Hand-over note, racing quadcopter

I visited a small firm that sells ready-to-fly model aircraft from a catalogue. Club pilots want a compact racing quadcopter flown by live picture through goggles. They need it complete, and mendable at the field. Expect 1,000 a year.

What they asked for:
- 190 class: about 190 mm between diagonally opposite motors.
- For gates and carrying cases: no more than 270 x 270 mm with the propellers turning, and 110 mm high standing ready to fly.
- No more than 350 g with battery. Full thrust at least 3.5 times that flying weight.
- At least three minutes of racing from a three-cell, 11.1 V lithium polymer pack, swapped without tools.
- The pilot's camera must adjust from level to at least 10 degrees up.
- Some pilots add a recording camera of up to 45 g on the nose.
- Control and picture must hold at 200 m over open ground.
- It must take a 10 g landing on its underside, carrying that camera, and a 10 N sideways knock where the antenna joins the craft.
- A pilot must be able to change a broken motor, or whatever carries it, without soldering.
- One hand must be able to cut all power from outside.
- Pilots fit their own flight controllers: M3 holes on a 30.5 mm square, boards up to 36 mm square. Settings are changed over USB without opening the craft.

It flies outdoors in dry weather, over grass and dust, and it will crash often.

The maker is a typical small model-aircraft firm. It has a general workshop for machining, sheet work, printing and cutting, and a bench for electronics. Outside firms mould, cast, finish and make circuit boards for it, and it buys from the hobby and fastener catalogues.

The designer's answer:

**What the brief comes down to**

At 350 g the craft weighs 3.4 N, so 3.5 times that is 12 N, or 3 N from each rotor. That lift at the end of an arm is the frame's main flying load. A motor with its propeller and nut weighs about 24 g, so a 10 g landing puts only 2.3 N on the arm. The same landing gives about 8 N under an 85 g pack and 4.4 N under the recording camera; I design for 10 and 5 N.

**Where the four discs go**

A plus layout puts a motor in front of the pilot's camera. With 4 inch propellers it also spans 190 + 99 = 289 mm, over the limit. An X layout with motors 130 mm apart across and 138 mm along gives a diagonal of 189.6 mm and sweeps 229 x 237 mm.

Propeller size follows from the gap between left and right discs:
- **5 inch:** the gap is 130 - 127 = 3 mm, with no room for a camera at blade height.
- **3 inch:** thrust at equal speed goes with the fourth power of diameter, so it gives about a third.
- **4 inch:** the gap is 31 mm, enough for a narrow nose with a 23 mm camera.

Floor and nose plate are scalloped at 51 mm radius about the motor axes. The top plate lies at blade height, so its scallops are 52.6 mm, 3.1 mm outside the tips.

**Thrust, torque and heat**

I choose bought 1806 outrunners of 2400 KV with 4 x 3 inch propellers directly on their studs. The estimate is 3.1 N each at 21,500 rpm and 8 A. The torque constant is 9.55/2400 = 0.004 N m/A, so full throttle takes 0.032 N m. The motor gives 0.028 N m rated and 0.040 N m peak, so full throttle is for bursts. Input is 89 W and shaft power 72 W. The 17 W lost should warm a motor by some 45 K in its propeller's wash, which is still to be tested. Nut threads are left-handed on the clockwise motors, so that drag tightens them.

**A frame that radio passes through**

Carbon laminate is the stiffest choice, but it conducts and screens aerials. This craft has a receiver on the nose, a transmitter inside the tail and solder joints less than 3 mm above the floor. I use phenolic laminate, which insulates and lets both links through.

The price is stiffness. At the arm's outer screw hole, 3.1 N x 58.6 mm = 182 N mm on a section 15.4 mm wide and 2.5 mm thick gives 11 MPa, about a tenth of the laminate's bending strength. But with a modulus of about 7 GPa bending outside the floor's edge alone lifts the motor about 1 mm at full thrust, and arm and motor ring at 55 Hz or less. Whether the flight controller's filters can cope with so low a frequency is to be tested in flight; if not, the arms must be thicker.

All laminate pieces are routed. At 1,000 sets a year, changing a cutting file beats keeping a blanking die for each outline. Routing leaves round inside corners, so slots have round ends and tabs have small reliefs at their roots.

**Arms that come off**

A one-piece X plate is simpler, but one broken arm scraps it. Four separate arms lie between the 1.5 mm floor and a 2 mm belly plate. A 2 mm dowel and two M2.5 screws hold each one, and one shape, turned over, serves all corners. Each motor unplugs at a keyed connector on its arm. To change an arm, the pilot takes out eight screws from below, lifts off the belly plate, peels off the connector and moves the motor, on its four screws, to the new arm.

**A low bay for boards, a taller one for the camera**

Speed controllers on the arms would cool well but get hit. I put all four on one 36 x 62 mm power board, with the flight controller above it on the same M3 screws. The stack stands 14.5 mm above the floor, so the main bay is 18 mm high. Openings of 14 x 24 mm through floor and belly plate let air to the boards. The side plates stand 37.5 mm apart, leaving 0.75 mm beside each board edge. A 19 x 9.5 mm window gives access to USB.

The camera body is 19 mm high and its rear corners swing 12.2 mm from the pivot. A 24.5 mm nose bay, with the pivot at mid-height, lets it turn. The nose plate therefore stands 5 mm above the top plate on spacers at its rear, and on two 24.5 mm standoffs in front. A bent aluminium plate holds the camera. Its tongue enters the nose plate, so a frontal hit goes into both plates.

**Pack on top, plug at the tail**

A pack underneath would need legs and would take every landing. On top it is held by a strap through two slots, over a rubber pad. Spread over the pad's 60 mm length, 10 N midway between the side plates gives 94 N mm and about 4 MPa in the top plate.

A 2.5 mm bulkhead at the tail carries the antenna's jack and the XT30 supply socket, so knocks and pulls go into the frame and not into solder. The transmitter sits at the tail and the receiver on the nose, which keeps them apart. The hinged antenna tops out at 95 mm.

**Wiring**

- 16 AWG leads run from the pack to the power board.
- Three 22 AWG leads per motor pass through notches in the side plates.
- Three-way signal plugs serve camera, receiver and transmitter, with slack for the camera's tilt.
- An eight-way lead with a plug at each end joins the flight controller to the front end of the power board.

**Order of assembly**

1. Solder the motor and supply leads to the power board at the bench.
2. Press nuts and dowels into the floor; add stack screws, arms and belly plate.
3. Fit camera plate, camera, standoffs and motors.
4. Glue in the bulkhead; add the power board, plug in motors, camera and transmitter, screw the supply socket to the bulkhead, then fit the flight controller and plug its lead into the power board.
5. Stand the side plates in their slots, thread the strap and close with the top plate, then the nose plate.
6. Add receiver, cheeks, the recording camera's pad and antenna. Propellers and pack go on last.

**Check against the brief**

- **Diagonal:** met, 189.6 mm.
- **Outline and height:** met, 229 x 237 mm and 95 mm with the antenna up. Folded straight back, the antenna makes the craft 294 mm long, over the limit, so it must stand up in the case.
- **Mass:** met by estimate, 315 g: motors with propellers 94, pack and strap 87, radio and camera 29, frame, boards and wiring 105.
- **Thrust:** 12.4 N / 3.09 N = 4.0; to be tested.
- **Three minutes:** to be tested. Using 0.8 Ah allows 16 A on average, half of full throttle.
- **Tool-free pack change:** met, by strap and plug.
- **Camera tilt:** to be tested. By its sizes it turns from level to 15 degrees up, but at level the body just touches its plate, so 0.15 mm of error there costs a degree, and the plate's front must move forward to leave room. At 15 degrees the camera passes its foot screws by only about 0.1 mm, and the lens is flush with the nose, so a flat wall can touch it until the nose plate is made longer. The friction hold is to be tested.
- **Recording camera, 45 g:** met by its sizes; the strap's hold in a crash is to be tested. The aerials' tapes stand 1.5 mm above the receiver, so a 3 mm pad on the receiver keeps a wide camera off them. Round the nose plate's edge a strap would hang just over the blade tips, so it passes through two slots inside that edge, 3 mm outside the tips. An 8 x 220 mm strap comes in the box. Round a camera 40 mm wide and high it needs 30 + 2 x 55 + 40 = 180 mm, which leaves 40 mm to lap.
- **200 m reach:** to be tested.
- **10 g landing:** to be tested. By calculation the top plate sees about 4 MPa and the nose plate at most 5 MPa.
- **Antenna knock:** 10 N at the jack's end, 16.5 mm behind the bulkhead, gives 165 N mm, or 12 N across the 14 mm tabs. If one tab took all the twist, its root would see 3 x 165/(14 x 2.5²) = 6 MPa of shear, against tens of MPa for the laminate. Met by calculation.
- **Repair without soldering:** met, if spare motors are sold with their plugs fitted.
- **Power cut by one hand:** missed. The plug with its banded balance plug sits about 9 mm from the rear discs. Disarm by radio first. Since the radio can fail, and a pull with one hand would drag so light a craft along, the tail needs a lever that pushes the plug out when pressed down from above the discs. Its pivot, its force and its travel over the plug's 6 mm of grip have to be worked out, and its action must be proven before release.
- **Flight controller and USB:** the hole pattern and board room are met. A fixed joint would fill the 4 mm between the boards and need a matching socket, which a pilot's own board lacks, so a plug-in lead joins the two. Two more leads in the box, one for the power board and one for the receiver, each have one bare end, to solder to the pilot's board. Cable fit at the window is to be tested.
- **Grass and dust:** to be tested. The bay is open at front and rear, and so are the motors.
- **Crashes:** broken arms and motors can be changed; how hard a hit the frame survives is to be tested.
- **Complete:** craft and pack are, but for the tail lever and the pack's own fuse. Whether handset, goggles and charger belong in the box must be asked of the buyer.

Two electrical points stay open. Full throttle draws 4 x 8 = 32 A through a plug rated at 30 A, with 40 A peak; unless its maker allows that for the longest burst, a larger plug is needed. The other is the main fuse. A blown one drops the craft, but a short after a crash can start a fire, and it stops the motors anyway. So the plus lead ends at a 40 A fuse on the power board, rated for full throttle and for the 40 A peak. That it melts on a short, and only then, must be tested before any craft is sold. The leads from the pack to the board lie ahead of it and are unfused, so before release the pack's plus lead needs a fuse of its own, close to the cells. The model does not yet have that fuse or the tail lever.

design.py (build123d, millimetres) builds the pieces and their assembly, and ends with product, the parts list, where each made piece names the folder of its shop programs. Its other words: bodies: what moves as one, the first standing still; joins: how the copies of a body hold; joints: a tree, each at 0 in the pose drawn; holds_by: the pair that keeps a setting, or hand, or load; stops: copies that meet at the end of a range; cables: drawn only; order: each copy with the way it comes from, and how far; show: about six seconds of the product at work; in_place: wound, tied or threaded where it sits; yearly: how many are made in a year; spec: the ratings, loads, sizes and flows of such a product; drives: what moves each axis; tools: tool points with their payload; balances: it walks, flies, swims or balances. Part 1 of 2:

FILE: design.py
"""190 mm FPV racing quadcopter. The nose points to -y, its left side to +x."""
from math import cos, radians, sin, tan

from build123d import *


ON_BASE = (Align.CENTER, Align.CENTER, Align.MIN)
UNDER_BASE = (Align.CENTER, Align.CENTER, Align.MAX)
SIDES = (1, -1)

# ---------------------------------------------------------------- layout
MOTOR_X, MOTOR_Y = 65, 69
PLATE_T, ARM_T = 1.5, 2.5
BAY_H, NOSE_BAY_H = 18, 24.5
LOW_HEAD_D, LOW_HEAD_H = 5, 0.9  # of the frame's M2.5 screws
BELLY_Z, BELLY_T = LOW_HEAD_H, 2  # it rests on the heads of the arm screws
ARM_Z = BELLY_Z + BELLY_T
FLOOR_Z = ARM_Z + ARM_T
DECK_Z = FLOOR_Z + PLATE_T
TOP_Z = DECK_Z + BAY_H
NOSE_Z = DECK_Z + NOSE_BAY_H
CRADLE_Z = NOSE_Z + PLATE_T
SPACER_H = NOSE_BAY_H - BAY_H - PLATE_T

# ---------------------------------------------------------------- plates
HALF_W = 22
NOSE_Y, CHIN_Y, NOSE_ANGLE = -79.5, -78.5, 20  # points of the nose plate and of the floor
TAIL_Y, TAIL_ANGLE = 76, 10
SCALLOP_R, TOP_SCALLOP_R = 51, 52.6  # about the motor axes
CORNER_R, BLEND_R = 4, 8
TOP_FRONT, TOP_REAR, NOSE_REAR = -40, 46, -31
POST_X, POST_Y = 16.5, 36
NOSE_POST_X, NOSE_POST_Y = 10.5, -69.5
BOLT_X, BOLT_Y = 5, 28  # inner arm bolts
DOWEL_X, DOWEL_Y, DOWEL_D = 11, 32, 2  # each locates an arm and the belly plate; the arms' roots clock each other
DOWEL_TIGHT, DOWEL_FREE = 1.95, 2.1  # its hole in the floor, and in the plates below
FRAME_HOLE, STACK_HOLE, M2_HOLE = 2.7, 3.2, 2.2
PRESS_HOLE, PRESS_NUT = 4.2, (4.26, 5.5, 1.5)  # captive nuts of these bolts: shank, flange, height
STACK = 30.5  # standard flight controller pattern, M3
VENT = (14, 24, 3)  # cooling window under the boards: width, length, corner
BELLY_W, BELLY_WAIST, BELLY_LEN = 41, 22, 81
BELLY_WAIST_Y, BELLY_WING_Y = 20, 31
TAB_L, TAB_PLAY = 5, 0.2
RELIEF_R = 0.6  # the router's reliefs beside the tabs
SIDE_X = 19.5
SIDE_FRONT, SIDE_REAR_LOW, SIDE_REAR_HIGH = -41, 39, 42
LOW_TABS, HIGH_TABS = (-13, 13), (-28, 25)
WINDOW_Y, WINDOW_Z, WINDOW = -1.5, 11, (19, 9.5, 2.5)
SIDE_HOLE_AT, SIDE_HOLE = (35.5, 8.7), 2.5
NOTCH_Y, NOTCH = 30, (11.5, 3, 1.2)  # way of the motor leads: length, height, corner
STRAP_Y, STRAP_W, STRAP_T = 10, 14, 1.4
STRAP_SLOT_X, STRAP_SLOT = 17.3, (17, 2.2)
LEAD_SLOT_Y, LEAD_SLOT = -25, (9, 4)  # passes the receiver's plug
RECORDER_SLOT_AT, RECORDER_SLOT = (14.8, -46), (11, 2.2)  # for a recording camera's strap, 8 wide, clear of the blade tips
BULKHEAD_Y, BULKHEAD_W, BULKHEAD_T, BULKHEAD_TAB = 55, 25, ARM_T, 14  # carries the antenna's jack and the supply socket
TOP_TAIL_W, TOP_TAIL_Y = 22, 60  # the top plate reaches over the bulkhead, under the battery
ARM_ANGLE = 36
PAD_D, NECK_W, NECK_AT, ROOT_W, ROOT_AT, NECK_R = 24, 13.6, -9, 21, -90, 14
ARM_GAP, ARM_INNER_Y = 0.15, 20.5  # the roots meet on the centre line
MOUNT_RADII, SHAFT_HOLE = (6, 8), 6  # 1806 motor pattern, M2 at 12 and 16
CHEEK_X, CHEEK_FRONT, CHEEK_REAR = 11.75, -63.5, -32
CHEEK_TOE, CHEEK_SLOPE, CHEEK_KNEE = 3, 23, -49.5
CHEEK_BACK, CHEEK_CREST, CHEEK_HEEL = 8, -36.5, 9
CHEEK_TABS = (-55, -39)
CHEEK_WINDOW = ((-59, 2), (-46.5, 2), (-46.5, 7.2))
CHEEK_HOLE_AT, CHEEK_HOLE = (-38, 5.2), 2.2
POST_AF, POST_THREAD, POST_CORE = 4, 2.5, 2.05
POST_TAP, POST_DRILL, POST_EDGE = 5.5, 7, 0.3

# ---------------------------------------------------------------- motor, bought complete and balanced; heights from the arm's top face
KV, VOLTS, RATED_A, PEAK_A = 2400, 11.1, 7, 10
TORQUE_PER_A = 9.55 / KV
THRUST = 3.1  # newtons of one rotor at full throttle: 21,500 rpm, 8 A
MOTOR_D = 23
BASE_FOOT_D, BASE_RIM, BASE_H = 20, 3.3, 4
COLLAR_D, BOSS_D, BOSS_TOP, BOSS_BORE = 8, 6.96, 12.4, 4.2
BASE_VENT_R, BASE_VENT_D, LEAD_NOTCH_R, LEAD_NOTCH_W = 6.8, 3.5, 5, 5
SHAFT_D, BEARING_D, BEARING_W, BEARING_RACE = 2, 5, 2.5, 3.2  # MR52
BEARING_SEAT = BEARING_D - 0.01  # N7
STATOR_D, STATOR_BORE, STATOR_Z, STATOR_H, TEETH = 18, 7, 5.2, 6, 12
YOKE_D, TOOTH_W, SHOE_T, SHOE_GAP = 9, 1.4, 0.7, 1.2
COIL_T, COIL_FROM, COIL_TO = 0.8, 4.6, 8
AIR_GAP, MAGNET_T, MAGNET_ARC, POLES = 0.25, 1.35, 21, 14
RING_BORE, RING_Z, RING_H = 21.3, 4.6, 7.6
SPIGOT_D, SPIGOT_Z, LIP_TOP = RING_BORE + 0.04, 11.25, 12.8  # pressed into the flux ring
COMB_H, COMB_PLAY = 2, 0.3  # the spigot's teeth space the magnets; play in degrees
RECESS_D, RECESS_TOP, CROWN_Z = STATOR_D + 2 * AIR_GAP, 12.7, 14.6  # the recess clears the stator by the air gap
SEAT_D, SEAT_Z = 9.5, 15.3
SPOKES, SPOKE_W, WINDOW_RADII, WINDOW_R = 3, 4.4, (5.1, 9.7), 1.1
STUD_D, STUD_PITCH, STUD_TOP, STUD_END = 5, 0.8, 27.2, 0.6  # M5
RELIEF_D, RELIEF_Z, RELIEF_W = 3.9, 18.6, 1.6
SHAFT_PRESS, SHAFT_SLIP = 0.02, 0.005  # tight in the bell, sliding in the bearings
SHAFT_BOTTOM, SHAFT_TOP = -1.6, 16.7  # it bottoms in the bell
WASHER_D, WASHER_T = 3.1, 0.3
CLIP_GROOVE, CLIP_D, CLIP_T, GROOVE_W = 1.5, 4, 0.4, 0.45  # DIN 6799
EDGE = 0.2
NUT_AF, NUT_CORNERS, NUT_HEX_H, NUT_H = 10, 11, 2.6, 12
DOME_D, DOME_TIP_R, NUT_TAP, NUT_DRILL, NUT_CORE = 8.8, 2.4, 7.1, 8.3, 4.2  # tapped depths

# ---------------------------------------------------------------- propeller and motor leads
HUB_D, HUB_H, HUB_BORE, HUB_DRAFT, HUB_EDGE = 11.6, 6, 5.1, 0.5, 0.6
TRAILING_EDGE = 0.3  # thickness
# radius, chord, angle, height of the chord's middle, sweep, thickness, camber
BLADE = [
    (3.5, 7.0, 33, 3.2, 0.0, 3.0, 0.3),
    (9, 8.6, 31, 3.3, 0.0, 1.9, 0.45),
    (16, 11.0, 26, 3.6, -0.3, 1.4, 0.65),
    (24, 12.6, 21.5, 4.1, -0.5, 1.3, 0.8),
    (33, 12.8, 18, 4.7, -0.5, 1.2, 0.8),
    (42, 11.7, 15.5, 5.2, -0.3, 1.15, 0.7),
    (49.2, 10.2, 14, 5.6, 0.0, 1.1, 0.6),
]
# name: side, end, spin (1 is anticlockwise from above), blade angle, spoke angle, nut angle
ROTORS = {
    "front left": (1, -1, -1, -34, -72, 2),
    "front right": (-1, -1, 1, 43, -58, 0),
    "rear right": (-1, 1, -1, 47, -50, 15),
    "rear left": (1, 1, 1, -39, -68, 20),
}
LEAD_D, LEAD_PITCH = 1.3, 1.5  # 22 AWG thin-wall silicone wire
MOTOR_SOCKET_AT, MOTOR_SOCKET_OFFSET = -39.5, -4.2  # its mouth, along and across the arm
MOTOR_SOCKET, MOTOR_PLUG = (13, 8, 3.4), (4.5, 7.4, 3)
MOTOR_PLUG_NOSE, POLE_PITCH, POLE_Z = (5, 7, 2.2), 2.5, 2.2

# ---------------------------------------------------------------- boards
POWER_BOARD, FLIGHT_BOARD = (36, 62, 1.6), (36, 36, 1.2)
BOARD_R = 2.5
LOW_SPACER, HIGH_SPACER, SPACER_D, SPACER_AF = 3, 4, 6, 5.5
POWER_Z = DECK_Z + LOW_SPACER
POWER_TOP = POWER_Z + POWER_BOARD[2]
FLIGHT_Z = POWER_TOP + HIGH_SPACER
FLIGHT_TOP = FLIGHT_Z + FLIGHT_BOARD[2]
PHASE_X, PHASE_YS = 12.9, (21, 24.95, 28.9)  # motor pads, under the power board
SUPPLY_X, SUPPLY_Y, SUPPLY_HOLE = 2.6, 21.3, 2.4
FUSE, FUSE_AT = (10.1, 3.1, 3.1), (10.5, SUPPLY_Y)  # beside the plus lead
SOCKET, PLUG, PLUG_IN, PLUG_GRIP = (5, 4.2, 2.9), (3.6, 5, 1.8), 3, 0.04  # JST SH, three ways
STACK_MORE, STACK_SOCKET_XS = 5, (-8, -6)  # the boards' own lead has eight ways: extra width; places on the power board and under the flight controller
CAMERA_SOCKET_Y, VIDEO_SOCKET_Y, RADIO_SOCKET_Y = -30.3, 30.3, -17.3  # their mouths

# ---------------------------------------------------------------- camera, from its pivot
PIVOT_Y, PIVOT_Z, CAMERA_TILT = -57, DECK_Z + NOSE_BAY_H / 2, 10
CAMERA_W, CAMERA_H, CAMERA_FRONT, CAMERA_BACK = 23, 19, -4.4, 7.6
CAMERA_TAP = 5.5  # M2 in each side
CAMERA_RECESS, CAMERA_RECESS_Z, CAMERA_SEAM_Y = (5, 2.6, 0.5), 5.7, -3
LENS_FRONT, LENS_D, GLASS_D, GLASS_RIM, LENS_CONE, IRIS_D = -21, 14.2, 9.4, 10.6, 0.6, 1.6
# diameter and front of each step: holder, lock ring, M12 barrel, front ring
LENS_STEPS = ((14, -10.5), (14.8, -12.5), (12, -16.5), (LENS_D, LENS_FRONT))
MOUNT_T, MOUNT_BEND, MOUNT_WEB = 1, 1, -6
MOUNT_PLAY = 0.4  # the camera slides in freely between the bends; its screws then draw the ears onto it
MOUNT_INSIDE = CAMERA_W + MOUNT_PLAY
MOUNT_W, MOUNT_HIGH, TONGUE_W, TONGUE_L = MOUNT_INSIDE + 2 * MOUNT_T, 10.9, 6, 1.6
# Where the bend into the foot begins, so that the foot lies on the floor
MOUNT_LOW = (DECK_Z + MOUNT_T + MOUNT_BEND - PIVOT_Z + (MOUNT_WEB + MOUNT_BEND) * sin(radians(CAMERA_TILT))) / cos(radians(CAMERA_TILT))
FOOT_L, FOOT_R, FOOT_SCREW_X, FOOT_SCREW_Y = 9.5, 3, 6, 6  # from that bend
EAR_W, EAR_END, EAR_R = 5, 7.6, 0.8
EAR_LOW, EAR_HIGH, EAR_FLANGE, MOUNT_RELIEF = -6.5, EAR_W / 2, -2, 1  # the bends end where the tilted camera's corners come forward
LENS_WINDOW = (17.8, 15.4)
TONGUE_SLOT = (7.6, 1.5)
WAVE_T = 0.5  # the wave washers hold the tilt by friction

# ---------------------------------------------------------------- radio, video and battery
TAPE_T, PAD_R = 1, 1
RECEIVER_Y, RECEIVER, RECEIVER_SEAM, RECEIVER_R = -47.5, (20.6, 29, 9.4), 5, 2
RECEIVER_WALL, RECEIVER_BROW = 0.8, 3
BIND_BUTTON_AT, BIND_WELL_D, BIND_BUTTON_D, BIND_SUNK = (7.4, -11.6), 3.6, 2, 0.5
LID_PINS, LID_PIN_D, CASE_CATCH = ((8, 12.3), (-8, 12.3), (-8, -10.3)), 1.2, (4, 0.3, 3.4)
AERIAL_D, AERIAL_TAPE_T, AERIAL_TAPE_L, AERIAL_TAPE_Y = 0.8, 0.25, 11, -48.5
RECORDER_PAD_Y, RECORDER_PAD = -45, (18, 22, 3)  # keeps a wide recording camera off the aerials, and leaves the bind button free
VIDEO_Y, VIDEO = 43, (22, 20, 4)
ANTENNA_X, ANTENNA_Z = 7, 12
SMA_D, SMA_PITCH, SMA_END = 6.35, 0.706, 74  # RP-SMA bulkhead jack, 1/4-36
SMA_HOLE, SMA_FLAT, SMA_AF, SMA_NUT_T, SMA_BODY = 6.5, 0.5, 7.9, 1.8, 4  # its standard D-hole, 6.0 over the flat
SMA_FLANGE = BULKHEAD_Y - VIDEO_Y - VIDEO[1] / 2
BARREL_D, BARREL_Y, GRIP_L, KNUCKLE_Y = 9.3, 70, 9, 93
KNUCKLE_W, KNUCKLE_R, KNUCKLE_PIN = 4, 4, 2
WHIP_L, WHIP_TIP_D, WHIP_LEAN, WHIP_RINGS = 83, 7.4, 5, (9.6, 11)
BATTERY_Y, BATTERY, BATTERY_EDGE = 16, (32.5, 71, 16), (2, 3.6)
BATTERY_TAIL = (28, 9, 10)  # the wrap narrows over the cells' tabs
BATTERY_PAD = (28, 60, 2)
BATTERY_Z = TOP_Z + PLATE_T + BATTERY_PAD[2]
WRAP_OPENING, WRAP_OPENING_Z = (24.5, 12), 6.8
END_RIBS, END_RIB_PITCH, END_RIB = 15, 1.5, (0.4, 0.15)  # of the fibre tape on the cells' end
STRAP_ARCH, STRAP_BULGE = 4.4, 1.6
XT30_Y, XT30_Z = 60, 20  # the socket's mouth, midway between the rear propellers
XT30, XT30_PITCH = (10.2, 12, 5.2), 5
XT30_FLANGE, XT30_SCREW_X, XT30_PLAY = (19.5, 3), 7.6, 0.3
SUPPLY_D, SIGNAL_D, SIGNAL_PITCH = 2.5, 0.8, 1  # 16 and 28 AWG thin-wall silicone wire
BALANCE_Y, BALANCE, BALANCE_PITCH = 66, (12.3, 7.5, 4.1), 2.5  # JST XH, banded to the back of the battery plug
BALANCE_Z = XT30_Z + XT30[2] / 2
BAND_W, BAND_T = 5, 0.5

MOTORS = [(x * MOTOR_X, y * MOTOR_Y) for x in SIDES for y in SIDES]
POSTS = [(x * POST_X, y * POST_Y) for y in (-1, 1) for x in SIDES]
NOSE_POSTS = [(x * NOSE_POST_X, NOSE_POST_Y) for x in SIDES]
BOLTS = [(x * BOLT_X, y * BOLT_Y) for y in (-1, 1) for x in SIDES]
DOWELS = [(x * DOWEL_X, y * DOWEL_Y) for y in (-1, 1) for x in SIDES]
STACK_POINTS = [(x * STACK / 2, y * STACK / 2) for y in (-1, 1) for x in SIDES]
ARM_PLACE = Pos(MOTOR_X, MOTOR_Y) * Rot(0, 0, ARM_ANGLE)
CAMERA_PLACE = Pos(0, PIVOT_Y, PIVOT_Z) * Rot(-CAMERA_TILT, 0, 0)
FOOT_PLACE = Pos(0, MOUNT_WEB + MOUNT_BEND, MOUNT_LOW) * Rot(CAMERA_TILT, 0, 0) * Pos(0, 0, -MOUNT_BEND - MOUNT_T)  # in the camera plate
FOOT_SCREWS = [(s * FOOT_SCREW_X, (CAMERA_PLACE * FOOT_PLACE).position.Y + FOOT_SCREW_Y) for s in SIDES]
RECEIVER_SOCKET = Pos(0, RECEIVER[1] / 2, RECEIVER_SEAM - 0.4) * Rot(180, 0, 0)  # hangs under the receiver's board
MOUNT_HOLES = [(r * cos(radians(a)), r * sin(radians(a))) for a, r in zip((45, 135, 225, 315), MOUNT_RADII * 2)]
BASE_VENTS = [(BASE_VENT_R * cos(radians(a)), BASE_VENT_R * sin(radians(a))) for a in (0, 90, 270)]


# ================================================================ frame
def holes(points, d):
    with BuildSketch() as sketch:
        with Locations(*points):
            Circle(d / 2)
    return sketch.sketch


def tab_slots(x, ys):
    """Slots with round ends, for the tabs of two upright plates."""
    w = PLATE_T + TAB_PLAY
    with BuildSketch() as sketch:
        with Locations(*[(s * x, y) for s in SIDES for y in ys]):
            SlotOverall(TAB_L + w, w, rotation=90)
    return sketch.sketch


def bulkhead_slot():
    """A little longer than the tab, for the router's round corners."""
    w = BULKHEAD_T + TAB_PLAY
    with BuildSketch() as sketch:
        with Locations((0, BULKHEAD_Y + BULKHEAD_T / 2)):
            RectangleRounded(BULKHEAD_TAB + RELIEF_R + TAB_PLAY, w, RELIEF_R)
    return sketch.sketch


def hull_outline(point):
    """Pointed at nose and tail, and scalloped round the four propeller discs."""
    nose = point + HALF_W * tan(radians(NOSE_ANGLE))
    tail = TAIL_Y - HALF_W * tan(radians(TAIL_ANGLE))
    with BuildSketch() as sketch:
        Polygon((0, point), (HALF_W, nose), (HALF_W, tail), (0, TAIL_Y), (-HALF_W, tail), (-HALF_W, nose), align=None)
        add(holes(MOTORS, 2 * SCALLOP_R), mode=Mode.SUBTRACT)
        corners = [v for v in sketch.vertices() if 1 < abs(v.X) < HALF_W - 1]
        blends = [v for v in sketch.vertices() if v not in corners]
        fillet(blends, BLEND_R)
        fillet([v for v in sketch.vertices() if any((Vector(v) - Vector(c)).length < 0.01 for c in corners)], CORNER_R)
    return sketch.sketch


def tabs(ys, edge, way, length=TAB_L):
    """Tabs on an edge of an upright plate, and the router's reliefs at their roots."""
    with BuildSketch() as tab:
        with Locations(*[(y, edge + way * PLATE_T / 2) for y in ys]):
            Rectangle(length, PLATE_T)
    return tab.sketch, holes([(y + s * (length / 2 + RELIEF_R), edge) for y in ys for s in SIDES], 2 * RELIEF_R)


def make_floor():
    with BuildPart() as floor:
        with BuildSketch():
            add(hull_outline(CHIN_Y))
            RectangleRounded(*VENT, mode=Mode.SUBTRACT)
            add(holes(POSTS + NOSE_POSTS, FRAME_HOLE), mode=Mode.SUBTRACT)
            add(holes(BOLTS + FOOT_SCREWS, PRESS_HOLE), mode=Mode.SUBTRACT)
            add(holes(DOWELS, DOWEL_TIGHT), mode=Mode.SUBTRACT)
            add(holes(STACK_POINTS, STACK_HOLE), mode=Mode.SUBTRACT)
            add(tab_slots(SIDE_X, LOW_TABS), mode=Mode.SUBTRACT)
            add(bulkhead_slot(), mode=Mode.SUBTRACT)
        extrude(amount=PLATE_T)
    return floor.part


def make_belly_plate():
    half = [(BELLY_W / 2, -BELLY_LEN / 2), (BELLY_W / 2, -BELLY_WING_Y), (BELLY_WAIST / 2, -BELLY_WAIST_Y),
            (BELLY_WAIST / 2, BELLY_WAIST_Y), (BELLY_W / 2, BELLY_WING_Y), (BELLY_W / 2, BELLY_LEN / 2)]
    with BuildPart() as belly:
        with BuildSketch() as sketch:
            Polygon(*half, *[(-x, -y) for x, y in half], align=None)
            fillet(sketch.vertices(), CORNER_R)
            RectangleRounded(*VENT, mode=Mode.SUBTRACT)
            add(holes(POSTS + BOLTS, FRAME_HOLE), mode=Mode.SUBTRACT)
            add(holes(DOWELS, DOWEL_FREE), mode=Mode.SUBTRACT)
        extrude(amount=BELLY_T)
    return belly.part


def make_top_plate():
    with BuildPart() as top:
        with BuildSketch() as sketch:
            with Locations((0, (TOP_FRONT + TOP_REAR) / 2)):
                Rectangle(2 * HALF_W, TOP_REAR - TOP_FRONT)
            add(holes(MOTORS, 2 * TOP_SCALLOP_R), mode=Mode.SUBTRACT)
            fillet(sketch.vertices(), 1)
            with Locations((0, TOP_TAIL_Y)):
                Rectangle(TOP_TAIL_W, TOP_TAIL_Y, align=(Align.CENTER, Align.MAX))
            fillet([v for v in sketch.vertices() if abs(abs(v.X) - TOP_TAIL_W / 2) < 0.01], 2)
            add(bulkhead_slot(), mode=Mode.SUBTRACT)
            add(holes(POSTS, FRAME_HOLE), mode=Mode.SUBTRACT)
            add(tab_slots(SIDE_X, HIGH_TABS), mode=Mode.SUBTRACT)
            with Locations(*[(s * STRAP_SLOT_X, STRAP_Y) for s in SIDES]):
                SlotOverall(*STRAP_SLOT, rotation=90, mode=Mode.SUBTRACT)
            with Locations((0, LEAD_SLOT_Y)):
                SlotOverall(*LEAD_SLOT, mode=Mode.SUBTRACT)
        extrude(amount=PLATE_T)
    return top.part


def make_nose_plate():
    with BuildPart() as nose:
        with BuildSketch() as sketch:
            add(hull_outline(NOSE_Y))
            split(bisect_by=Plane.XZ.offset(-NOSE_REAR))
            fillet(sketch.vertices().group_by(Axis.Y)[-1], CORNER_R)
            add(holes(POSTS[:2] + NOSE_POSTS, FRAME_HOLE), mode=Mode.SUBTRACT)
            add(tab_slots(CHEEK_X, CHEEK_TABS), mode=Mode.SUBTRACT)
            with Locations((0, (CAMERA_PLACE * Pos(0, MOUNT_WEB - MOUNT_T / 2, MOUNT_HIGH + TONGUE_L / 2)).position.Y)):
                SlotOverall(*TONGUE_SLOT, mode=Mode.SUBTRACT)
            with Locations(*[(s * RECORDER_SLOT_AT[0], RECORDER_SLOT_AT[1]) for s in SIDES]):
                SlotOverall(*RECORDER_SLOT, rotation=90, mode=Mode.SUBTRACT)
        extrude(amount=PLATE_T)
    return nose.part


def make_arm():
    """Drawn about its motor; turned over, it serves all four corners."""
    from_hull = ARM_PLACE.inverse()
    with BuildPart() as arm:
        with BuildSketch() as sketch:
            Polygon((ROOT_AT, -ROOT_W / 2), (NECK_AT, -NECK_W / 2), (0, 0), (NECK_AT, NECK_W / 2), (ROOT_AT, ROOT_W / 2), align=None)
            Circle(PAD_D / 2)
            fillet([v for v in sketch.vertices() if -PAD_D < v.X < 0], NECK_R)
            with Locations(from_hull * Pos(ARM_GAP, ARM_INNER_Y)):
                Rectangle(2 * MOTOR_X, 2 * MOTOR_Y, align=Align.MIN, mode=Mode.INTERSECT)
            fillet([v for v in sketch.vertices() if v.X < ROOT_AT / 2], 1.5)
            Circle(SHAFT_HOLE / 2, mode=Mode.SUBTRACT)
            with PolarLocations(sum(MOUNT_RADII) / 2, 4, start_angle=45):
                SlotCenterToCenter(MOUNT_RADII[1] - MOUNT_RADII[0], M2_HOLE, mode=Mode.SUBTRACT)
            with Locations(from_hull * Pos(POST_X, POST_Y), from_hull * Pos(BOLT_X, BOLT_Y)):
                Circle(FRAME_HOLE / 2, mode=Mode.SUBTRACT)
            with Locations(from_hull * Pos(DOWEL_X, DOWEL_Y)):
                Circle(DOWEL_FREE / 2, mode=Mode.SUBTRACT)
        extrude(amount=ARM_T)
    return arm.part


def make_side_plate():
    """Drawn flat: x runs toward the tail, y upward from the floor."""
    with BuildPart() as side:
        with BuildSketch():
            Polygon((SIDE_FRONT, 0), (SIDE_REAR_LOW, 0), (SIDE_REAR_HIGH, BAY_H), (SIDE_FRONT, BAY_H), align=None)
            for tab, reliefs in (tabs(LOW_TABS, 0, -1), tabs(HIGH_TABS, BAY_H, 1)):
                add(tab)
                add(reliefs, mode=Mode.SUBTRACT)
            with Locations((WINDOW_Y, WINDOW_Z)):
                RectangleRounded(*WINDOW, mode=Mode.SUBTRACT)
            with Locations((NOTCH_Y, 0), (-NOTCH_Y, 0)):
                RectangleRounded(NOTCH[0], 2 * NOTCH[1], NOTCH[2], mode=Mode.SUBTRACT)
            add(holes([SIDE_HOLE_AT], SIDE_HOLE), mode=Mode.SUBTRACT)
        extrude(amount=PLATE_T)
    return side.part


def make_bulkhead():
    """Drawn flat, as seen from the nose: y runs upward from the floor."""
    with BuildSketch() as d_hole:
        Circle(SMA_HOLE / 2)
        split(bisect_by=Plane.ZX.offset(SMA_FLAT - SMA_HOLE / 2))
        fillet([v for v in d_hole.vertices() if v.Y < -1], RELIEF_R)
    with BuildPart() as bulkhead:
        with BuildSketch():
            Rectangle(BULKHEAD_W, BAY_H, align=(Align.CENTER, Align.MIN))
            for tab, reliefs in (tabs([0], 0, -1, BULKHEAD_TAB), tabs([0], BAY_H, 1, BULKHEAD_TAB)):
                add(tab)
                add(reliefs, mode=Mode.SUBTRACT)
            with Locations((ANTENNA_X, ANTENNA_Z - DECK_Z)):
                add(d_hole.sketch, mode=Mode.SUBTRACT)
            with Locations((0, XT30_Z - DECK_Z)):
                RectangleRounded(XT30[0] + XT30_PLAY, XT30[2] + XT30_PLAY, RELIEF_R, mode=Mode.SUBTRACT)
            add(holes([(s * XT30_SCREW_X, XT30_Z - DECK_Z) for s in SIDES], M2_HOLE), mode=Mode.SUBTRACT)
        extrude(amount=BULKHEAD_T)
    return bulkhead.part


def cheek_top(y):
    """Height of a cheek from its knee to its crest."""
    return CHEEK_TOE + (CHEEK_KNEE - CHEEK_FRONT) * tan(radians(CHEEK_SLOPE)) + (y - CHEEK_KNEE) * tan(radians(CHEEK_BACK))


def make_cradle_cheek():
    """Drawn flat: x runs toward the tail, y upward from the nose plate."""
    with BuildSketch() as window:
        Polygon(*CHEEK_WINDOW, align=None)
        fillet(window.vertices(), RELIEF_R)
    with BuildPart() as cheek:
        with BuildSketch() as sketch:
            Polygon((CHEEK_FRONT, 0), (CHEEK_REAR, 0), (CHEEK_REAR, CHEEK_HEEL), (CHEEK_CREST, cheek_top(CHEEK_CREST)),
                    (CHEEK_KNEE, cheek_top(CHEEK_KNEE)), (CHEEK_FRONT, CHEEK_TOE), align=None)
            fillet([v for v in sketch.vertices() if v.Y > 0], 1.5)
            tab, reliefs = tabs(CHEEK_TABS, 0, -1)
            add(tab)
            add([reliefs, window.sketch, holes([CHEEK_HOLE_AT], CHEEK_HOLE)], mode=Mode.SUBTRACT)
        extrude(amount=PLATE_T)
    return cheek.part


def drill_point(d):
    return d / 2 / tan(radians(59))


def hexagon_post(length, tapped):
    with BuildPart() as post:
        with BuildSketch():
            RegularPolygon(POST_AF / 2, 6, major_radius=False)
        extrude(amount=length)
        r, over = POST_AF / 2, POST_AF / 2 + POST_EDGE * 2
        if tapped:
            end = [(POST_THREAD / 2, 0), (POST_THREAD / 2, POST_TAP), (POST_CORE / 2, POST_TAP), (POST_CORE / 2, POST_DRILL),
                   (0, POST_DRILL + drill_point(POST_CORE))]
        else:
            end = [(FRAME_HOLE / 2, 0)]
        with BuildSketch(Plane.XZ):
            Polygon(*end[::-1], (r, 0), (over, over - r), (over, length - over + r), (r, length),
                    *[(x, length - z) for x, z in end], align=None)
        revolve(axis=Axis.Z, mode=Mode.INTERSECT)
    return post.part


def make_standoff():
    return hexagon_post(BAY_H, True)


def make_nose_standoff():
    return hexagon_post(NOSE_BAY_H, True)


def make_nose_spacer():
    return hexagon_post(SPACER_H, False)


def camera_web():
    """The camera plate's front, with its tongue and the reliefs above and below the ears."""
    outer, cut_back = MOUNT_W / 2, MOUNT_T + MOUNT_BEND
    with BuildSketch() as web:
        with Locations((0, MOUNT_LOW)):
            Rectangle(MOUNT_W, MOUNT_HIGH - MOUNT_LOW, align=(Align.CENTER, Align.MIN))
            Rectangle(TONGUE_W, MOUNT_HIGH - MOUNT_LOW + TONGUE_L, align=(Align.CENTER, Align.MIN))
        with Locations(*[(s * outer, (EAR_LOW + EAR_HIGH) / 2) for s in SIDES]):
            Rectangle(2 * cut_back, EAR_HIGH - EAR_LOW, mode=Mode.SUBTRACT)
        with Locations(*[(s * outer, z) for s in SIDES for z in (EAR_LOW - MOUNT_RELIEF / 2, EAR_HIGH + MOUNT_RELIEF / 2)]):
            SlotCenterToCenter(2 * cut_back, MOUNT_RELIEF, mode=Mode.SUBTRACT)
    return web.sketch


def lens_window():
    with BuildSketch() as window:
        SlotOverall(*LENS_WINDOW, rotation=90)
    return window.sketch


def ear_outline(root):
    """From the side, about the pivot: a shallow flange that stiffens the web, and a narrow ear along the camera."""
    with BuildSketch() as ear:
        with Locations((root, EAR_LOW)):
            Rectangle(EAR_FLANGE - root, EAR_HIGH - EAR_LOW, align=Align.MIN)
        with Locations(((root + EAR_END) / 2, 0)):
            SlotOverall(EAR_END - root, EAR_W)
        fillet([v for v in ear.vertices() if abs(v.X - EAR_FLANGE) < 0.01 and v.Y < 0], EAR_R)
    return ear.sketch


def foot_outline():
    """From the end of its bend toward the tail."""
    with BuildSketch() as foot:
        Rectangle(MOUNT_W, FOOT_L, align=(Align.CENTER, Align.MIN))
        fillet(foot.vertices().group_by(Axis.Y)[-1], FOOT_R)
        add(holes([(s * FOOT_SCREW_X, FOOT_SCREW_Y) for s in SIDES], FRAME_HOLE), mode=Mode.SUBTRACT)
    return foot.sketch


def make_camera_plate():
    """A U of sheet about the camera's pivot. Its foot is screwed to the floor; its tongue in the nose plate takes a crash."""
    back = Plane.XZ.offset(-MOUNT_WEB)
    with BuildPart() as mount:
        with BuildSketch(Plane.XY.offset(EAR_LOW)):
            with Locations((0, EAR_END)):
                RectangleRounded(MOUNT_W, 2 * (EAR_END - MOUNT_WEB + MOUNT_T), MOUNT_BEND + MOUNT_T)
                RectangleRounded(MOUNT_INSIDE, 2 * (EAR_END - MOUNT_WEB), MOUNT_BEND, mode=Mode.SUBTRACT)
            split(bisect_by=Plane.XZ.offset(-EAR_END))
        extrude(amount=EAR_HIGH - EAR_LOW)
        extrude(Plane.YZ * ear_outline(MOUNT_WEB - MOUNT_T - 1), amount=CAMERA_W, both=True, mode=Mode.INTERSECT)
        extrude(back * camera_web(), amount=MOUNT_T)
        extrude(back * lens_window(), amount=MOUNT_T, mode=Mode.SUBTRACT)
        Cylinder(M2_HOLE / 2, 2 * CAMERA_W, rotation=(0, 90, 0), mode=Mode.SUBTRACT)
        with BuildSketch(Plane.XY.offset(MOUNT_LOW)):
            with Locations((0, MOUNT_WEB - MOUNT_T / 2)):
                Rectangle(MOUNT_W, MOUNT_T)
        revolve(axis=Axis((0, MOUNT_WEB + MOUNT_BEND, MOUNT_LOW), (1, 0, 0)), revolution_arc=90 + CAMERA_TILT)
        extrude(Plane(FOOT_PLACE) * foot_outline(), amount=MOUNT_T)
    return mount.part


# ================================================================ motor
def turned(*profile):
    """A solid of revolution about z through (radius, height) points."""
    with BuildPart() as piece:
        with BuildSketch(Plane.XZ):
            Polygon(*profile, align=None)
        revolve(axis=Axis.Z)
    return piece.part


def ring(bore, d, h):
    return turned((bore / 2, 0), (d / 2, 0), (d / 2, h), (bore / 2, h))


def make_motor_base():
    """The leads leave through the notch at -x."""
    seat, bore = BEARING_SEAT / 2, BOSS_BORE / 2
    with BuildPart() as base:
        add(turned((seat + EDGE, 0), (BASE_FOOT_D / 2, 0), (MOTOR_D / 2, BASE_RIM), (MOTOR_D / 2, BASE_H), (COLLAR_D / 2, BASE_H),
                   (COLLAR_D / 2, STATOR_Z), (BOSS_D / 2, STATOR_Z), (BOSS_D / 2, BOSS_TOP - 0.3), (BOSS_D / 2 - 0.3, BOSS_TOP),
                   (seat + EDGE, BOSS_TOP), (seat, BOSS_TOP - EDGE), (seat, BOSS_TOP - BEARING_W), (bore, BOSS_TOP - BEARING_W),
                   (bore, BEARING_W), (seat, BEARING_W), (seat, EDGE)))
        with BuildSketch():
            add(holes(MOUNT_HOLES, 2))
            add(holes(BASE_VENTS, BASE_VENT_D))
            with Locations((-MOTOR_D / 2, 0)):
                SlotOverall(MOTOR_D - 2 * LEAD_NOTCH_R, LEAD_NOTCH_W)
        extrude(amount=BASE_H, mode=Mode.SUBTRACT)
    return base.part


def make_stator_core():
    with BuildPart() as core:
        with BuildSketch():
            Circle(STATOR_D / 2)
            Circle(STATOR_D / 2 - SHOE_T, mode=Mode.SUBTRACT)
            with PolarLocations(STATOR_D / 2, TEETH, start_angle=180 / TEETH):
                Rectangle(4 * SHOE_T, SHOE_GAP, mode=Mode.SUBTRACT)
            with PolarLocations(STATOR_D / 4, TEETH):
                Rectangle(STATOR_D / 2 - SHOE_T, TOOTH_W)
            Circle(YOKE_D / 2)
            Circle(STATOR_BORE / 2, mode=Mode.SUBTRACT)
        extrude(amount=STATOR_H)
    return core.part


def make_stator_winding():
    """Twelve coils, wider toward the rim, joined by their links above the yoke."""
    with BuildPart() as coil:
        for r in (COIL_FROM, COIL_TO):
            w = 2 * r * tan(radians(180 / TEETH)) - 0.3
            with BuildSketch(Plane.YZ.offset(r)):
                with Locations((0, STATOR_H / 2)):
                    RectangleRounded(w, STATOR_H + 2 * COIL_T, 0.95)
        loft()
        with Locations((0, 0, STATOR_H / 2)):
            Box(STATOR_D, TOOTH_W, STATOR_H, mode=Mode.SUBTRACT)
    with BuildPart() as winding:
        with PolarLocations(0, TEETH):
            add(coil.part)
        with Locations((0, 0, STATOR_H + 0.1)):
            add(ring(2 * COIL_FROM - 0.8, 2 * COIL_FROM + 0.8, 0.4))
    return winding.part


def make_flux_ring():
    bore, r = RING_BORE / 2, MOTOR_D / 2
    return turned((bore, 0), (r - EDGE, 0), (r, EDGE), (r, RING_H), (bore + EDGE, RING_H), (bore, RING_H - EDGE))


def make_magnet():
    with BuildPart() as magnet:
        with BuildSketch(Plane.XZ):
            with Locations((STATOR_D / 2 + AIR_GAP, 0)):
                Rectangle(MAGNET_T, STATOR_H, align=Align.MIN)
        revolve(axis=Axis.Z, revolution_arc=MAGNET_ARC)
    return magnet.part


def bell_windows():
    with BuildSketch() as sketch:
        Circle(WINDOW_RADII[1])
        Circle(WINDOW_RADII[0], mode=Mode.SUBTRACT)
        with PolarLocations(MOTOR_D / 4, SPOKES):
            Rectangle(MOTOR_D / 2, SPOKE_W, mode=Mode.SUBTRACT)
        fillet(sketch.vertices(), WINDOW_R)
    return sketch.sketch


def make_bell():
    """Both hands have this shape; they differ in the M5 thread on the stud."""
    stud, bore, spigot = STUD_D / 2, SHAFT_D / 2, SPIGOT_D / 2
    with BuildPart() as tooth:
        with BuildSketch(Plane.XZ.rotated((0, 0, MAGNET_ARC + COMB_PLAY))):
            with Locations((spigot, SPIGOT_Z)):
                Rectangle(spigot - WINDOW_RADII[1], COMB_H, align=Align.MAX)
        revolve(axis=Axis.Z, revolution_arc=360 / POLES - MAGNET_ARC - 2 * COMB_PLAY)
    with BuildPart() as bell:
        add(turned((0, SHAFT_TOP), (bore, SHAFT_TOP), (bore, RECESS_TOP + EDGE), (bore + EDGE, RECESS_TOP),
                   (RECESS_D / 2, RECESS_TOP), (RECESS_D / 2, SPIGOT_Z), (spigot, SPIGOT_Z),
                   (spigot, RING_Z + RING_H), (MOTOR_D / 2, RING_Z + RING_H), (MOTOR_D / 2, LIP_TOP), (SEAT_D / 2, CROWN_Z),
                   (SEAT_D / 2, SEAT_Z), (stud, SEAT_Z), (stud, RELIEF_Z), (RELIEF_D / 2, RELIEF_Z), (RELIEF_D / 2, RELIEF_Z + RELIEF_W),
                   (stud, RELIEF_Z + RELIEF_W), (stud, STUD_TOP - STUD_END), (stud - STUD_END, STUD_TOP), (0, STUD_TOP)))
        extrude(bell_windows(), amount=SEAT_Z, mode=Mode.SUBTRACT)
        with PolarLocations(0, POLES):
            add(tooth.part)
    return bell.part


def make_shaft():
    r, head, groove = (SHAFT_D - SHAFT_SLIP) / 2, (SHAFT_D + SHAFT_PRESS) / 2, CLIP_GROOVE / 2
    return turned((0, SHAFT_BOTTOM), (r - EDGE, SHAFT_BOTTOM), (r, SHAFT_BOTTOM + EDGE), (r, -WASHER_T - GROOVE_W),
                  (groove, -WASHER_T - GROOVE_W), (groove, -WASHER_T), (r, -WASHER_T), (r, RECESS_TOP + EDGE), (head, RECESS_TOP + EDGE),
                  (head, SHAFT_TOP - EDGE), (head - EDGE, SHAFT_TOP), (0, SHAFT_TOP))


def make_bearing_outer():
    return ring(BEARING_RACE + 0.1, BEARING_D, BEARING_W)


def make_bearing_inner():
    return ring(SHAFT_D, BEARING_RACE, BEARING_W)


def make_thrust_washer():
    return ring(SHAFT_D + 0.1, WASHER_D, WASHER_T)


def make_clip():
    with BuildPart() as clip:
        with BuildSketch():
            Circle(CLIP_D / 2)
            Circle(CLIP_GROOVE / 2, mode=Mode.SUBTRACT)
            with Locations((CLIP_D / 2, 0)):
                Rectangle(CLIP_D, 0.85 * CLIP_GROOVE, mode=Mode.SUBTRACT)
        extrude(amount=CLIP_T)
    return clip.part


def dome_arc():
    """Radius of the dome's flank, and the point where it runs into the round tip."""
    foot, rise = DOME_D / 2, NUT_H - DOME_TIP_R - NUT_HEX_H
    r = (foot**2 + rise**2 - DOME_TIP_R**2) / (2 * (foot - DOME_TIP_R))
    share = r / (r - DOME_TIP_R)
    return r, (foot - r + (r - foot) * share, NUT_HEX_H + rise * share)


def make_dome_nut():
    """Both hands have this shape; they differ in the M5 thread."""
    flank, blend = dome_arc()
    corner, thread, core = NUT_CORNERS / 2, STUD_D / 2, NUT_CORE / 2
    with BuildPart() as nut:
        with BuildSketch(Plane.XZ):
            with BuildLine():
                Polyline((0, NUT_H), (0, NUT_DRILL + drill_point(NUT_CORE)), (core, NUT_DRILL), (core, NUT_TAP), (thread, NUT_TAP), (thread, 0),
                         (corner - 0.3, 0), (corner, 0.3), (corner, NUT_HEX_H - 0.3), (corner - 0.3, NUT_HEX_H), (DOME_D / 2, NUT_HEX_H))
                RadiusArc((DOME_D / 2, NUT_HEX_H), blend, -flank)
                RadiusArc(blend, (0, NUT_H), -DOME_TIP_R)
            make_face()
        revolve(axis=Axis.Z)
        with BuildSketch():
            RegularPolygon(NUT_AF / 2, 6, major_radius=False)
        extrude(amount=NUT_H, mode=Mode.INTERSECT)
    return nut.part


# ================================================================ propeller
# NACA four-digit aerofoil: share of the chord, share of the thickness
BLADE_FORM = ((0, 0), (0.025, 0.44), (0.1, 0.78), (0.3, 1), (0.5, 0.88), (0.75, 0.53), (1, 0))


def blade_point(row, spin, along, above=0):
    """A point on the camber line, or above it, at a share of the chord behind the leading edge."""
    r, chord, angle, height, sweep, _, camber = row
    ahead = (0.5 - along) * chord
    return Vector(r, spin * (sweep + ahead * cos(radians(angle))), height + ahead * sin(radians(angle)) + 4 * camber * along * (1 - along) + above)


def blade_curve(row, spin, face):
    """From the round nose to the trailing edge, on the back (face 1) or the underside (-1)."""
    points = [blade_point(row, spin, along, face * (row[5] * full + TRAILING_EDGE * along * (1 - full)) / 2) for along, full in BLADE_FORM]
    return Edge.make_spline(points, parameters=[along**0.5 for along, _ in BLADE_FORM])


def blade_section(row, spin):
    back, under = blade_curve(row, spin, 1), blade_curve(row, spin, -1)
    return Face(Wire([back, Edge.make_line(back @ 1, under @ 1), under]))


def propeller(spin):
    with BuildPart() as blade:
        loft([blade_section(row, spin) for row in BLADE])
    r, bore, lean = HUB_D / 2, HUB_BORE / 2, HUB_H / 2 * tan(radians(HUB_DRAFT))
    with BuildPart() as prop:
        add(turned((bore + 0.3, 0), (r - lean - HUB_EDGE, 0), (r - lean, HUB_EDGE), (r, HUB_H / 2), (r - lean, HUB_H),
                   (bore + lean, HUB_H), (bore, 0.3)))
        with PolarLocations(0, 2):
            add(blade.part)
    return prop.part


def make_propeller_ccw():
    return propeller(1)


def make_propeller_cw():
    return propeller(-1)


# ================================================================ boards and plugs
def board(size, supply_holes=()):
    with BuildPart() as plate:
        with BuildSketch():
            RectangleRounded(size[0], size[1], BOARD_R)
            add(holes(STACK_POINTS, STACK_HOLE), mode=Mode.SUBTRACT)
            if supply_holes:
                add(holes(supply_holes, SUPPLY_HOLE), mode=Mode.SUBTRACT)
        extrude(amount=size[2])
    return plate.part


def make_power_board():
    return board(POWER_BOARD, [(s * SUPPLY_X, SUPPLY_Y) for s in SIDES])


def make_flight_controller():
    return board(FLIGHT_BOARD)


def make_low_spacer():
    """Threaded: it holds its stack screw in the floor."""
    return hex_nut(3, SPACER_AF, LOW_SPACER)


def make_high_spacer():
    return ring(STACK_HOLE, SPACER_D, HIGH_SPACER)


def make_main_fuse():
    with BuildPart() as fuse:
        Box(*FUSE, align=ON_BASE)
    return fuse.part


def plug_section(more):
    """The rib on its back keys the plug."""
    with BuildSketch(Plane.XZ) as section:
        with Locations((0, SOCKET[2] / 2)):
            Rectangle(PLUG[0] + more, PLUG[2])
            with Locations((0, PLUG[2] / 2)):
                Rectangle(1, 0.4)
    return section.sketch


def socket_of(more):
    """Its mouth lies at y = 0 and faces -y."""
    with BuildPart() as socket:
        Box(SOCKET[0] + more, SOCKET[1], SOCKET[2], align=(Align.CENTER, Align.MIN, Align.MIN))
        extrude(plug_section(more), amount=PLUG_IN, dir=(0, 1, 0), mode=Mode.SUBTRACT)
    return socket.part


def plug_of(more):
    with BuildPart() as plug:
        extrude(plug_section(more + PLUG_GRIP), amount=PLUG_IN, dir=(0, 1, 0))
        with Locations((0, 0, SOCKET[2] / 2)):
            Box(SOCKET[0] + more, PLUG[1] - PLUG_IN, SOCKET[2] - 0.4, align=(Align.CENTER, Align.MAX, Align.CENTER))
    return plug.part


def make_signal_socket():
    return socket_of(0)


def make_signal_plug():
    return plug_of(0)


def make_stack_socket():
    return socket_of(STACK_MORE)


def make_stack_plug():
    return plug_of(STACK_MORE)


def xt30_section(less):
    """Square on the plus side and round on the minus side, so that it goes in one way only."""
    with BuildSketch(Plane.XZ) as section:
        Rectangle(XT30[0] - 2 * less, XT30[2] - 2 * less)
        fillet(section.vertices().group_by(Axis.X)[0], 2 - less)
        fillet(section.vertices().group_by(Axis.X)[-1], 0.8 - less)
    return section.sketch


def make_supply_socket():
    """Its mouth lies at y = 0; the flange, with two M2 nuts in it, bears on the bulkhead's front."""
    with BuildPart() as socket:
        extrude(xt30_section(0), amount=XT30[1], dir=(0, -1, 0))
        with BuildSketch(Plane.XZ.offset(XT30_Y - BULKHEAD_Y)):
            RectangleRounded(XT30_FLANGE[0], XT30[2], 2)
            add(holes([(s * XT30_SCREW_X, 0) for s in SIDES], 2), mode=Mode.SUBTRACT)
        extrude(amount=XT30_FLANGE[1])
        extrude(xt30_section(0.6), amount=XT30[1] / 2, dir=(0, -1, 0), mode=Mode.SUBTRACT)
    return socket.part


def make_battery_plug():
    with BuildPart() as plug:
        extrude(xt30_section(0), amount=XT30[1], dir=(0, 1, 0))
        extrude(xt30_section(0.6 - PLUG_GRIP / 2), amount=XT30[1] / 2, dir=(0, -1, 0))
    return plug.part


def make_balance_plug():
    with BuildPart() as plug:
        Box(*BALANCE, align=ON_BASE)
        with BuildSketch(Plane.XZ.offset(BALANCE[1] / 2)):
            with Locations((0, BALANCE[2] / 2)):
                with GridLocations(BALANCE_PITCH, 0, 4, 1):
                    Rectangle(1, 1)
        extrude(amount=-4, mode=Mode.SUBTRACT)
    return plug.part


def make_plug_band():
    """Stretched round the battery plug and the balance plug on its back."""
    half = [(XT30[0] / 2, -XT30[2] / 2), (BALANCE[0] / 2, XT30[2] / 2), (BALANCE[0] / 2, XT30[2] / 2 + BALANCE[2])]
    with BuildSketch() as plugs:
        Polygon(*half, *[(-x, z) for x, z in half[::-1]], align=None)
    with BuildPart() as band:
        with BuildSketch(Plane.XZ):
            add(offset(plugs.sketch, BAND_T, mode=Mode.PRIVATE))
            add(plugs.sketch, mode=Mode.SUBTRACT)
        extrude(amount=BAND_W / 2, both=True)
    return band.part


def motor_plug_nose(tight=0):
    """Two cut corners key it; each of its three poles lies in a chamber of its own."""
    with BuildSketch(Plane.YZ) as nose:
        with Locations((0, MOTOR_SOCKET[2] / 2)):
            Rectangle(MOTOR_PLUG_NOSE[1] + tight, MOTOR_PLUG_NOSE[2])
        chamfer(nose.vertices().group_by(Axis.Y)[0], 0.6)
    return nose.sketch


def make_motor_socket():
    """Its mouth lies at x = 0 and faces the motor."""
    length, w, h = MOTOR_SOCKET
    with BuildPart() as socket:
        Box(length, w, h, align=(Align.MAX, Align.CENTER, Align.MIN))
        fillet(socket.edges().filter_by(Axis.X), 0.5)
        extrude(motor_plug_nose(), amount=MOTOR_PLUG_NOSE[0], dir=(-1, 0, 0), mode=Mode.SUBTRACT)
    return socket.part


def make_motor_plug():
    with BuildPart() as plug:
        with Locations((0, 0, MOTOR_SOCKET[2] / 2)):
            Box(*MOTOR_PLUG, align=(Align.MIN, Align.CENTER, Align.CENTER))
        fillet(plug.edges().filter_by(Axis.X), 0.5)
        extrude(motor_plug_nose(PLUG_GRIP), amount=MOTOR_PLUG_NOSE[0], dir=(-1, 0, 0))
    return plug.part


# ================================================================ camera, radio, video, battery
def pad(w, length, t):
    with BuildPart() as piece:
        with BuildSketch():
            RectangleRounded(w, length, PAD_R)
        extrude(amount=t)
    return piece.part


def make_camera():
    with BuildPart() as camera:
        with Locations((0, CAMERA_FRONT, 0)):
            Box(CAMERA_W, CAMERA_BACK - CAMERA_FRONT, CAMERA_H, align=(Align.CENTER, Align.MIN, Align.CENTER))
        fillet(camera.edges().filter_by(Axis.Y), 2)
        with BuildSketch(Plane.XZ.offset(-CAMERA_SEAM_Y)):
            Rectangle(2 * CAMERA_W, 2 * CAMERA_H)
            RectangleRounded(CAMERA_W - 2 * EDGE, CAMERA_H - 2 * EDGE, 2 - EDGE, mode=Mode.SUBTRACT)
        extrude(amount=EDGE, mode=Mode.SUBTRACT)
        with Locations(*[(s * CAMERA_W / 2, 0, CAMERA_RECESS_Z) for s in SIDES]):
            Box(2 * CAMERA_RECESS[2], *CAMERA_RECESS[:2], mode=Mode.SUBTRACT)
        behind = CAMERA_FRONT
        for d, front in LENS_STEPS:
            with BuildSketch(Plane.XZ.offset(-behind)):
                Circle(d / 2)
            extrude(amount=behind - front)
            behind = front
        chamfer(camera.edges().sort_by(Axis.Y)[0], 0.4)
        with Locations(Plane.XZ.offset(-LENS_FRONT)):
            Cone(GLASS_D / 2, GLASS_D / 2 + LENS_CONE, 1, align=UNDER_BASE, mode=Mode.SUBTRACT)
        with BuildSketch(Plane.XZ.offset(-LENS_FRONT - 1)):
            Circle(GLASS_RIM / 2)
        extrude(amount=-1, mode=Mode.SUBTRACT)
        with Locations(*[(s * CAMERA_W / 2, 0, 0) for s in SIDES]):
            Cylinder(1, 2 * CAMERA_TAP, rotation=(0, 90, 0), mode=Mode.SUBTRACT)
    return camera.part


def make_lens_glass():
    with BuildPart() as glass:
        with BuildSketch():
            with BuildLine():
                Polyline((0, LENS_FRONT + 0.1), (0, LENS_FRONT + 2), (GLASS_RIM / 2, LENS_FRONT + 2), (GLASS_RIM / 2, LENS_FRONT + 1),
                         (GLASS_D / 2, LENS_FRONT + 1))
                TangentArc((0, LENS_FRONT + 0.1), (GLASS_D / 2, LENS_FRONT + 1), tangent=(1, 0))
            make_face()
        revolve(axis=Axis.Y)
        with Locations((0, LENS_FRONT + 0.3 - IRIS_D, 0)):
            Sphere(IRIS_D, mode=Mode.SUBTRACT)
    return glass.part


def receiver_block(wall):
    w, length, h = RECEIVER
    with BuildPart() as block:
        with BuildSketch(Plane.XY.offset(wall)):
            RectangleRounded(w - 2 * wall, length - 2 * wall, RECEIVER_R - wall)
        extrude(amount=h - 2 * wall)
        with BuildSketch(Plane.YZ):
            Polygon((-length / 2 + wall, RECEIVER_SEAM + 0.6), (-length / 2 + wall + RECEIVER_BROW, h), (-length / 2, h), align=None)
        extrude(amount=w, both=True, mode=Mode.SUBTRACT)
    return block.part

def receiver_shell(keep):
    with BuildPart() as shell:
        add(receiver_block(0))
        chamfer(shell.faces().sort_by(Axis.Z)[-1].edges().filter_by(Axis.X), 0.4)
        add(receiver_block(RECEIVER_WALL), mode=Mode.SUBTRACT)
        split(bisect_by=Plane.XY.offset(RECEIVER_SEAM), keep=keep)
    return shell.part


def make_receiver_case():
    with BuildPart() as case:
        add(receiver_shell(Keep.BOTTOM))
        with Locations((0, -RECEIVER[1] / 2, RECEIVER_SEAM)):
            Box(CASE_CATCH[0], 2 * CASE_CATCH[1], CASE_CATCH[2], align=UNDER_BASE, mode=Mode.SUBTRACT)
        with Locations(RECEIVER_SOCKET * Pos(0, 0, SOCKET[2])):
            Box(SOCKET[0], SOCKET[1], RECEIVER_SEAM, align=(Align.CENTER, Align.MIN, Align.MAX), mode=Mode.SUBTRACT)
    return case.part


def make_receiver_lid():
    """The bind button is sunk in a well, so that nothing that lies on the lid presses it."""
    with BuildPart() as lid:
        add(receiver_shell(Keep.TOP))
        with Locations((*BIND_BUTTON_AT, RECEIVER[2])):
            Cylinder(BIND_WELL_D / 2, 2.4, align=UNDER_BASE)
            Cylinder(BIND_WELL_D / 2 - 0.4, 2 * BIND_SUNK, align=UNDER_BASE, mode=Mode.SUBTRACT)
        with Locations((*BIND_BUTTON_AT, RECEIVER[2] - BIND_SUNK)):
            Cylinder(BIND_BUTTON_D / 2, BIND_SUNK, align=UNDER_BASE)
        with Locations(*[(*p, RECEIVER[2]) for p in LID_PINS]):
            Cylinder(LID_PIN_D / 2, 0.3, align=UNDER_BASE, mode=Mode.SUBTRACT)
    return lid.part


def make_receiver_board():
    with BuildPart() as plate:
        with BuildSketch(Plane.XY.offset(RECEIVER_SEAM - 0.4)):
            RectangleRounded(RECEIVER[0] - 2 * RECEIVER_WALL, RECEIVER[1] - 2 * RECEIVER_WALL, RECEIVER_R - RECEIVER_WALL)
        extrude(amount=1)
        with Locations((0, -3, RECEIVER_SEAM), (2, 6, RECEIVER_SEAM)):
            Box(6, 6, 1.6, align=ON_BASE)
        with Locations(RECEIVER_SOCKET):
            add(make_signal_socket())
    return plate.part


def make_aerial_tape():
    """Folded over a cheek's slope and the aerial wire on it; x runs up the slope from its lower end."""
    w = PLATE_T + 2 * AERIAL_TAPE_T
    with BuildPart() as tape:
        with BuildSketch(Plane.XZ):
            Polygon((0, 1.3), (0, -0.5), (4, -5.5), (12.5, -2), (AERIAL_TAPE_L, 1.3), align=None)
        extrude(amount=w / 2, both=True)
        fillet(tape.faces().sort_by(Axis.Z)[-1].edges().filter_by(Axis.X), 0.8)
        Box(30, PLATE_T, 10, align=UNDER_BASE, mode=Mode.SUBTRACT)
        with Locations((0, 0, AERIAL_D / 2)):
            Box(30, AERIAL_D + 0.2, AERIAL_D + 0.3, mode=Mode.SUBTRACT)
    return tape.part


def make_video_transmitter():
    w, length, h = VIDEO
    with BuildPart() as unit:
        Box(w, length, h - 1, align=ON_BASE)
        with Locations((-4, 2.5, 0)):
            Box(w - 10, length - 7, h, align=ON_BASE)
    return unit.part


def make_sma_jack():
    """Along z from the face of its flange; the flat, at +y, keys it in the bulkhead. Its body is soldered on the transmitter."""
    above_board = DECK_Z + TAPE_T + VIDEO[2] - 1
    with BuildPart() as jack:
        Cylinder(SMA_D / 2, SMA_END - BULKHEAD_Y, align=ON_BASE)
        chamfer(jack.edges().sort_by(Axis.Z)[-1], 0.4)
        split(bisect_by=Plane.XZ.offset(SMA_FLAT + 0.05 - SMA_HOLE / 2))
        with BuildSketch():
            RegularPolygon(SMA_AF / 2, 6, major_radius=False)
        extrude(amount=-SMA_FLANGE)
        with Locations((0, ANTENNA_Z - above_board, -SMA_FLANGE)):
            Box(SMA_D, SMA_BODY, SMA_BODY, align=(Align.CENTER, Align.MAX, Align.MAX))
    return jack.part


def make_sma_nut():
    return hex_nut(SMA_D, SMA_AF, SMA_NUT_T)


def make_antenna_barrel():
    """Along y, about the knuckle's pin."""
    start, shoulder = BARREL_Y - KNUCKLE_Y, -BARREL_D / 2 - 0.05
    with BuildPart() as barrel:
        with BuildSketch(Plane.XZ.offset(-start)):
            Circle(BARREL_D / 2)
        extrude(amount=start - shoulder)
        chamfer(barrel.edges().sort_by(Axis.Y)[0], 0.6)
        with BuildSketch(Plane.XZ.offset(-start - 2)):
            with PolarLocations(BARREL_D / 2, 18):
                Rectangle(0.7, 0.7)
        extrude(amount=3 - GRIP_L, mode=Mode.SUBTRACT)
        with BuildSketch(Plane.XZ.offset(-start - GRIP_L)):
            Circle(BARREL_D)
            Circle(BARREL_D / 2 - 0.4, mode=Mode.SUBTRACT)
        extrude(amount=-0.5, mode=Mode.SUBTRACT)
        with BuildSketch(Plane.XZ.offset(-start)):
            Circle(SMA_D / 2)
        extrude(amount=BARREL_Y - SMA_END - 0.6, mode=Mode.SUBTRACT)
        with BuildSketch(Plane.YZ):
            Circle(KNUCKLE_R)
            Rectangle(-shoulder, 2 * KNUCKLE_R, align=(Align.MAX, Align.CENTER))
            Circle(KNUCKLE_PIN / 2 + 0.05, mode=Mode.SUBTRACT)
        extrude(amount=KNUCKLE_W / 2, both=True)
    return barrel.part


def make_antenna_whip():
    """Along z from the knuckle's pin."""
    root, tip = BARREL_D / 2, WHIP_TIP_D / 2
    with BuildPart() as whip:
        with BuildSketch(Plane.XZ):
            with BuildLine():
                Polyline((0, WHIP_L), (0, -root), (root, -root), (root, 22), (tip + 0.4, 42), (tip, WHIP_L - tip))
                RadiusArc((tip, WHIP_L - tip), (0, WHIP_L), -tip)
            make_face()
            with Locations(*[(tip + 0.1, WHIP_L - down) for down in WHIP_RINGS]):
                Circle(0.35, mode=Mode.SUBTRACT)
        revolve(axis=Axis.Z)
        with BuildSketch(Plane.YZ):
            Rectangle(BARREL_D, BARREL_D, align=Align.MAX)
            Circle(root, mode=Mode.SUBTRACT)
        extrude(amount=root, both=True, mode=Mode.SUBTRACT)
        with Locations((0, 0, KNUCKLE_R + 0.02)):
            Box(KNUCKLE_W + 0.1, 2 * BARREL_D, BARREL_D, align=UNDER_BASE, mode=Mode.SUBTRACT)
        Cylinder(KNUCKLE_PIN / 2, BARREL_D - 0.4, rotation=(0, 90, 0))
    return whip.part


def cell_block():
    w, length, h = BATTERY
    with BuildPart() as cells:
        with Locations((0, 0, h / 2)):
            Box(w - 4, length - 0.6, h - 1.4)
        fillet(cells.edges().filter_by(Axis.Y), 3)
    return cells.part


def make_battery_cells():
    with BuildPart() as cells:
        add(cell_block())
        with Locations((0, 0.3 - BATTERY[1] / 2, 0)):
            with GridLocations(END_RIB_PITCH, 0, END_RIBS, 1):
                Box(END_RIB[0], 2 * END_RIB[1], BATTERY[2], align=ON_BASE, mode=Mode.SUBTRACT)
    return cells.part


def wrap_section(w, h):
    half = [(w / 2 - 1, 0), (w / 2, 1.5), (w / 2, h - BATTERY_EDGE[1]), (w / 2 - BATTERY_EDGE[0], h)]
    with BuildSketch() as section:
        Polygon(*half, *[(-x, z) for x, z in half[::-1]], align=None)
        fillet(section.vertices(), 1.3)
    return section.sketch
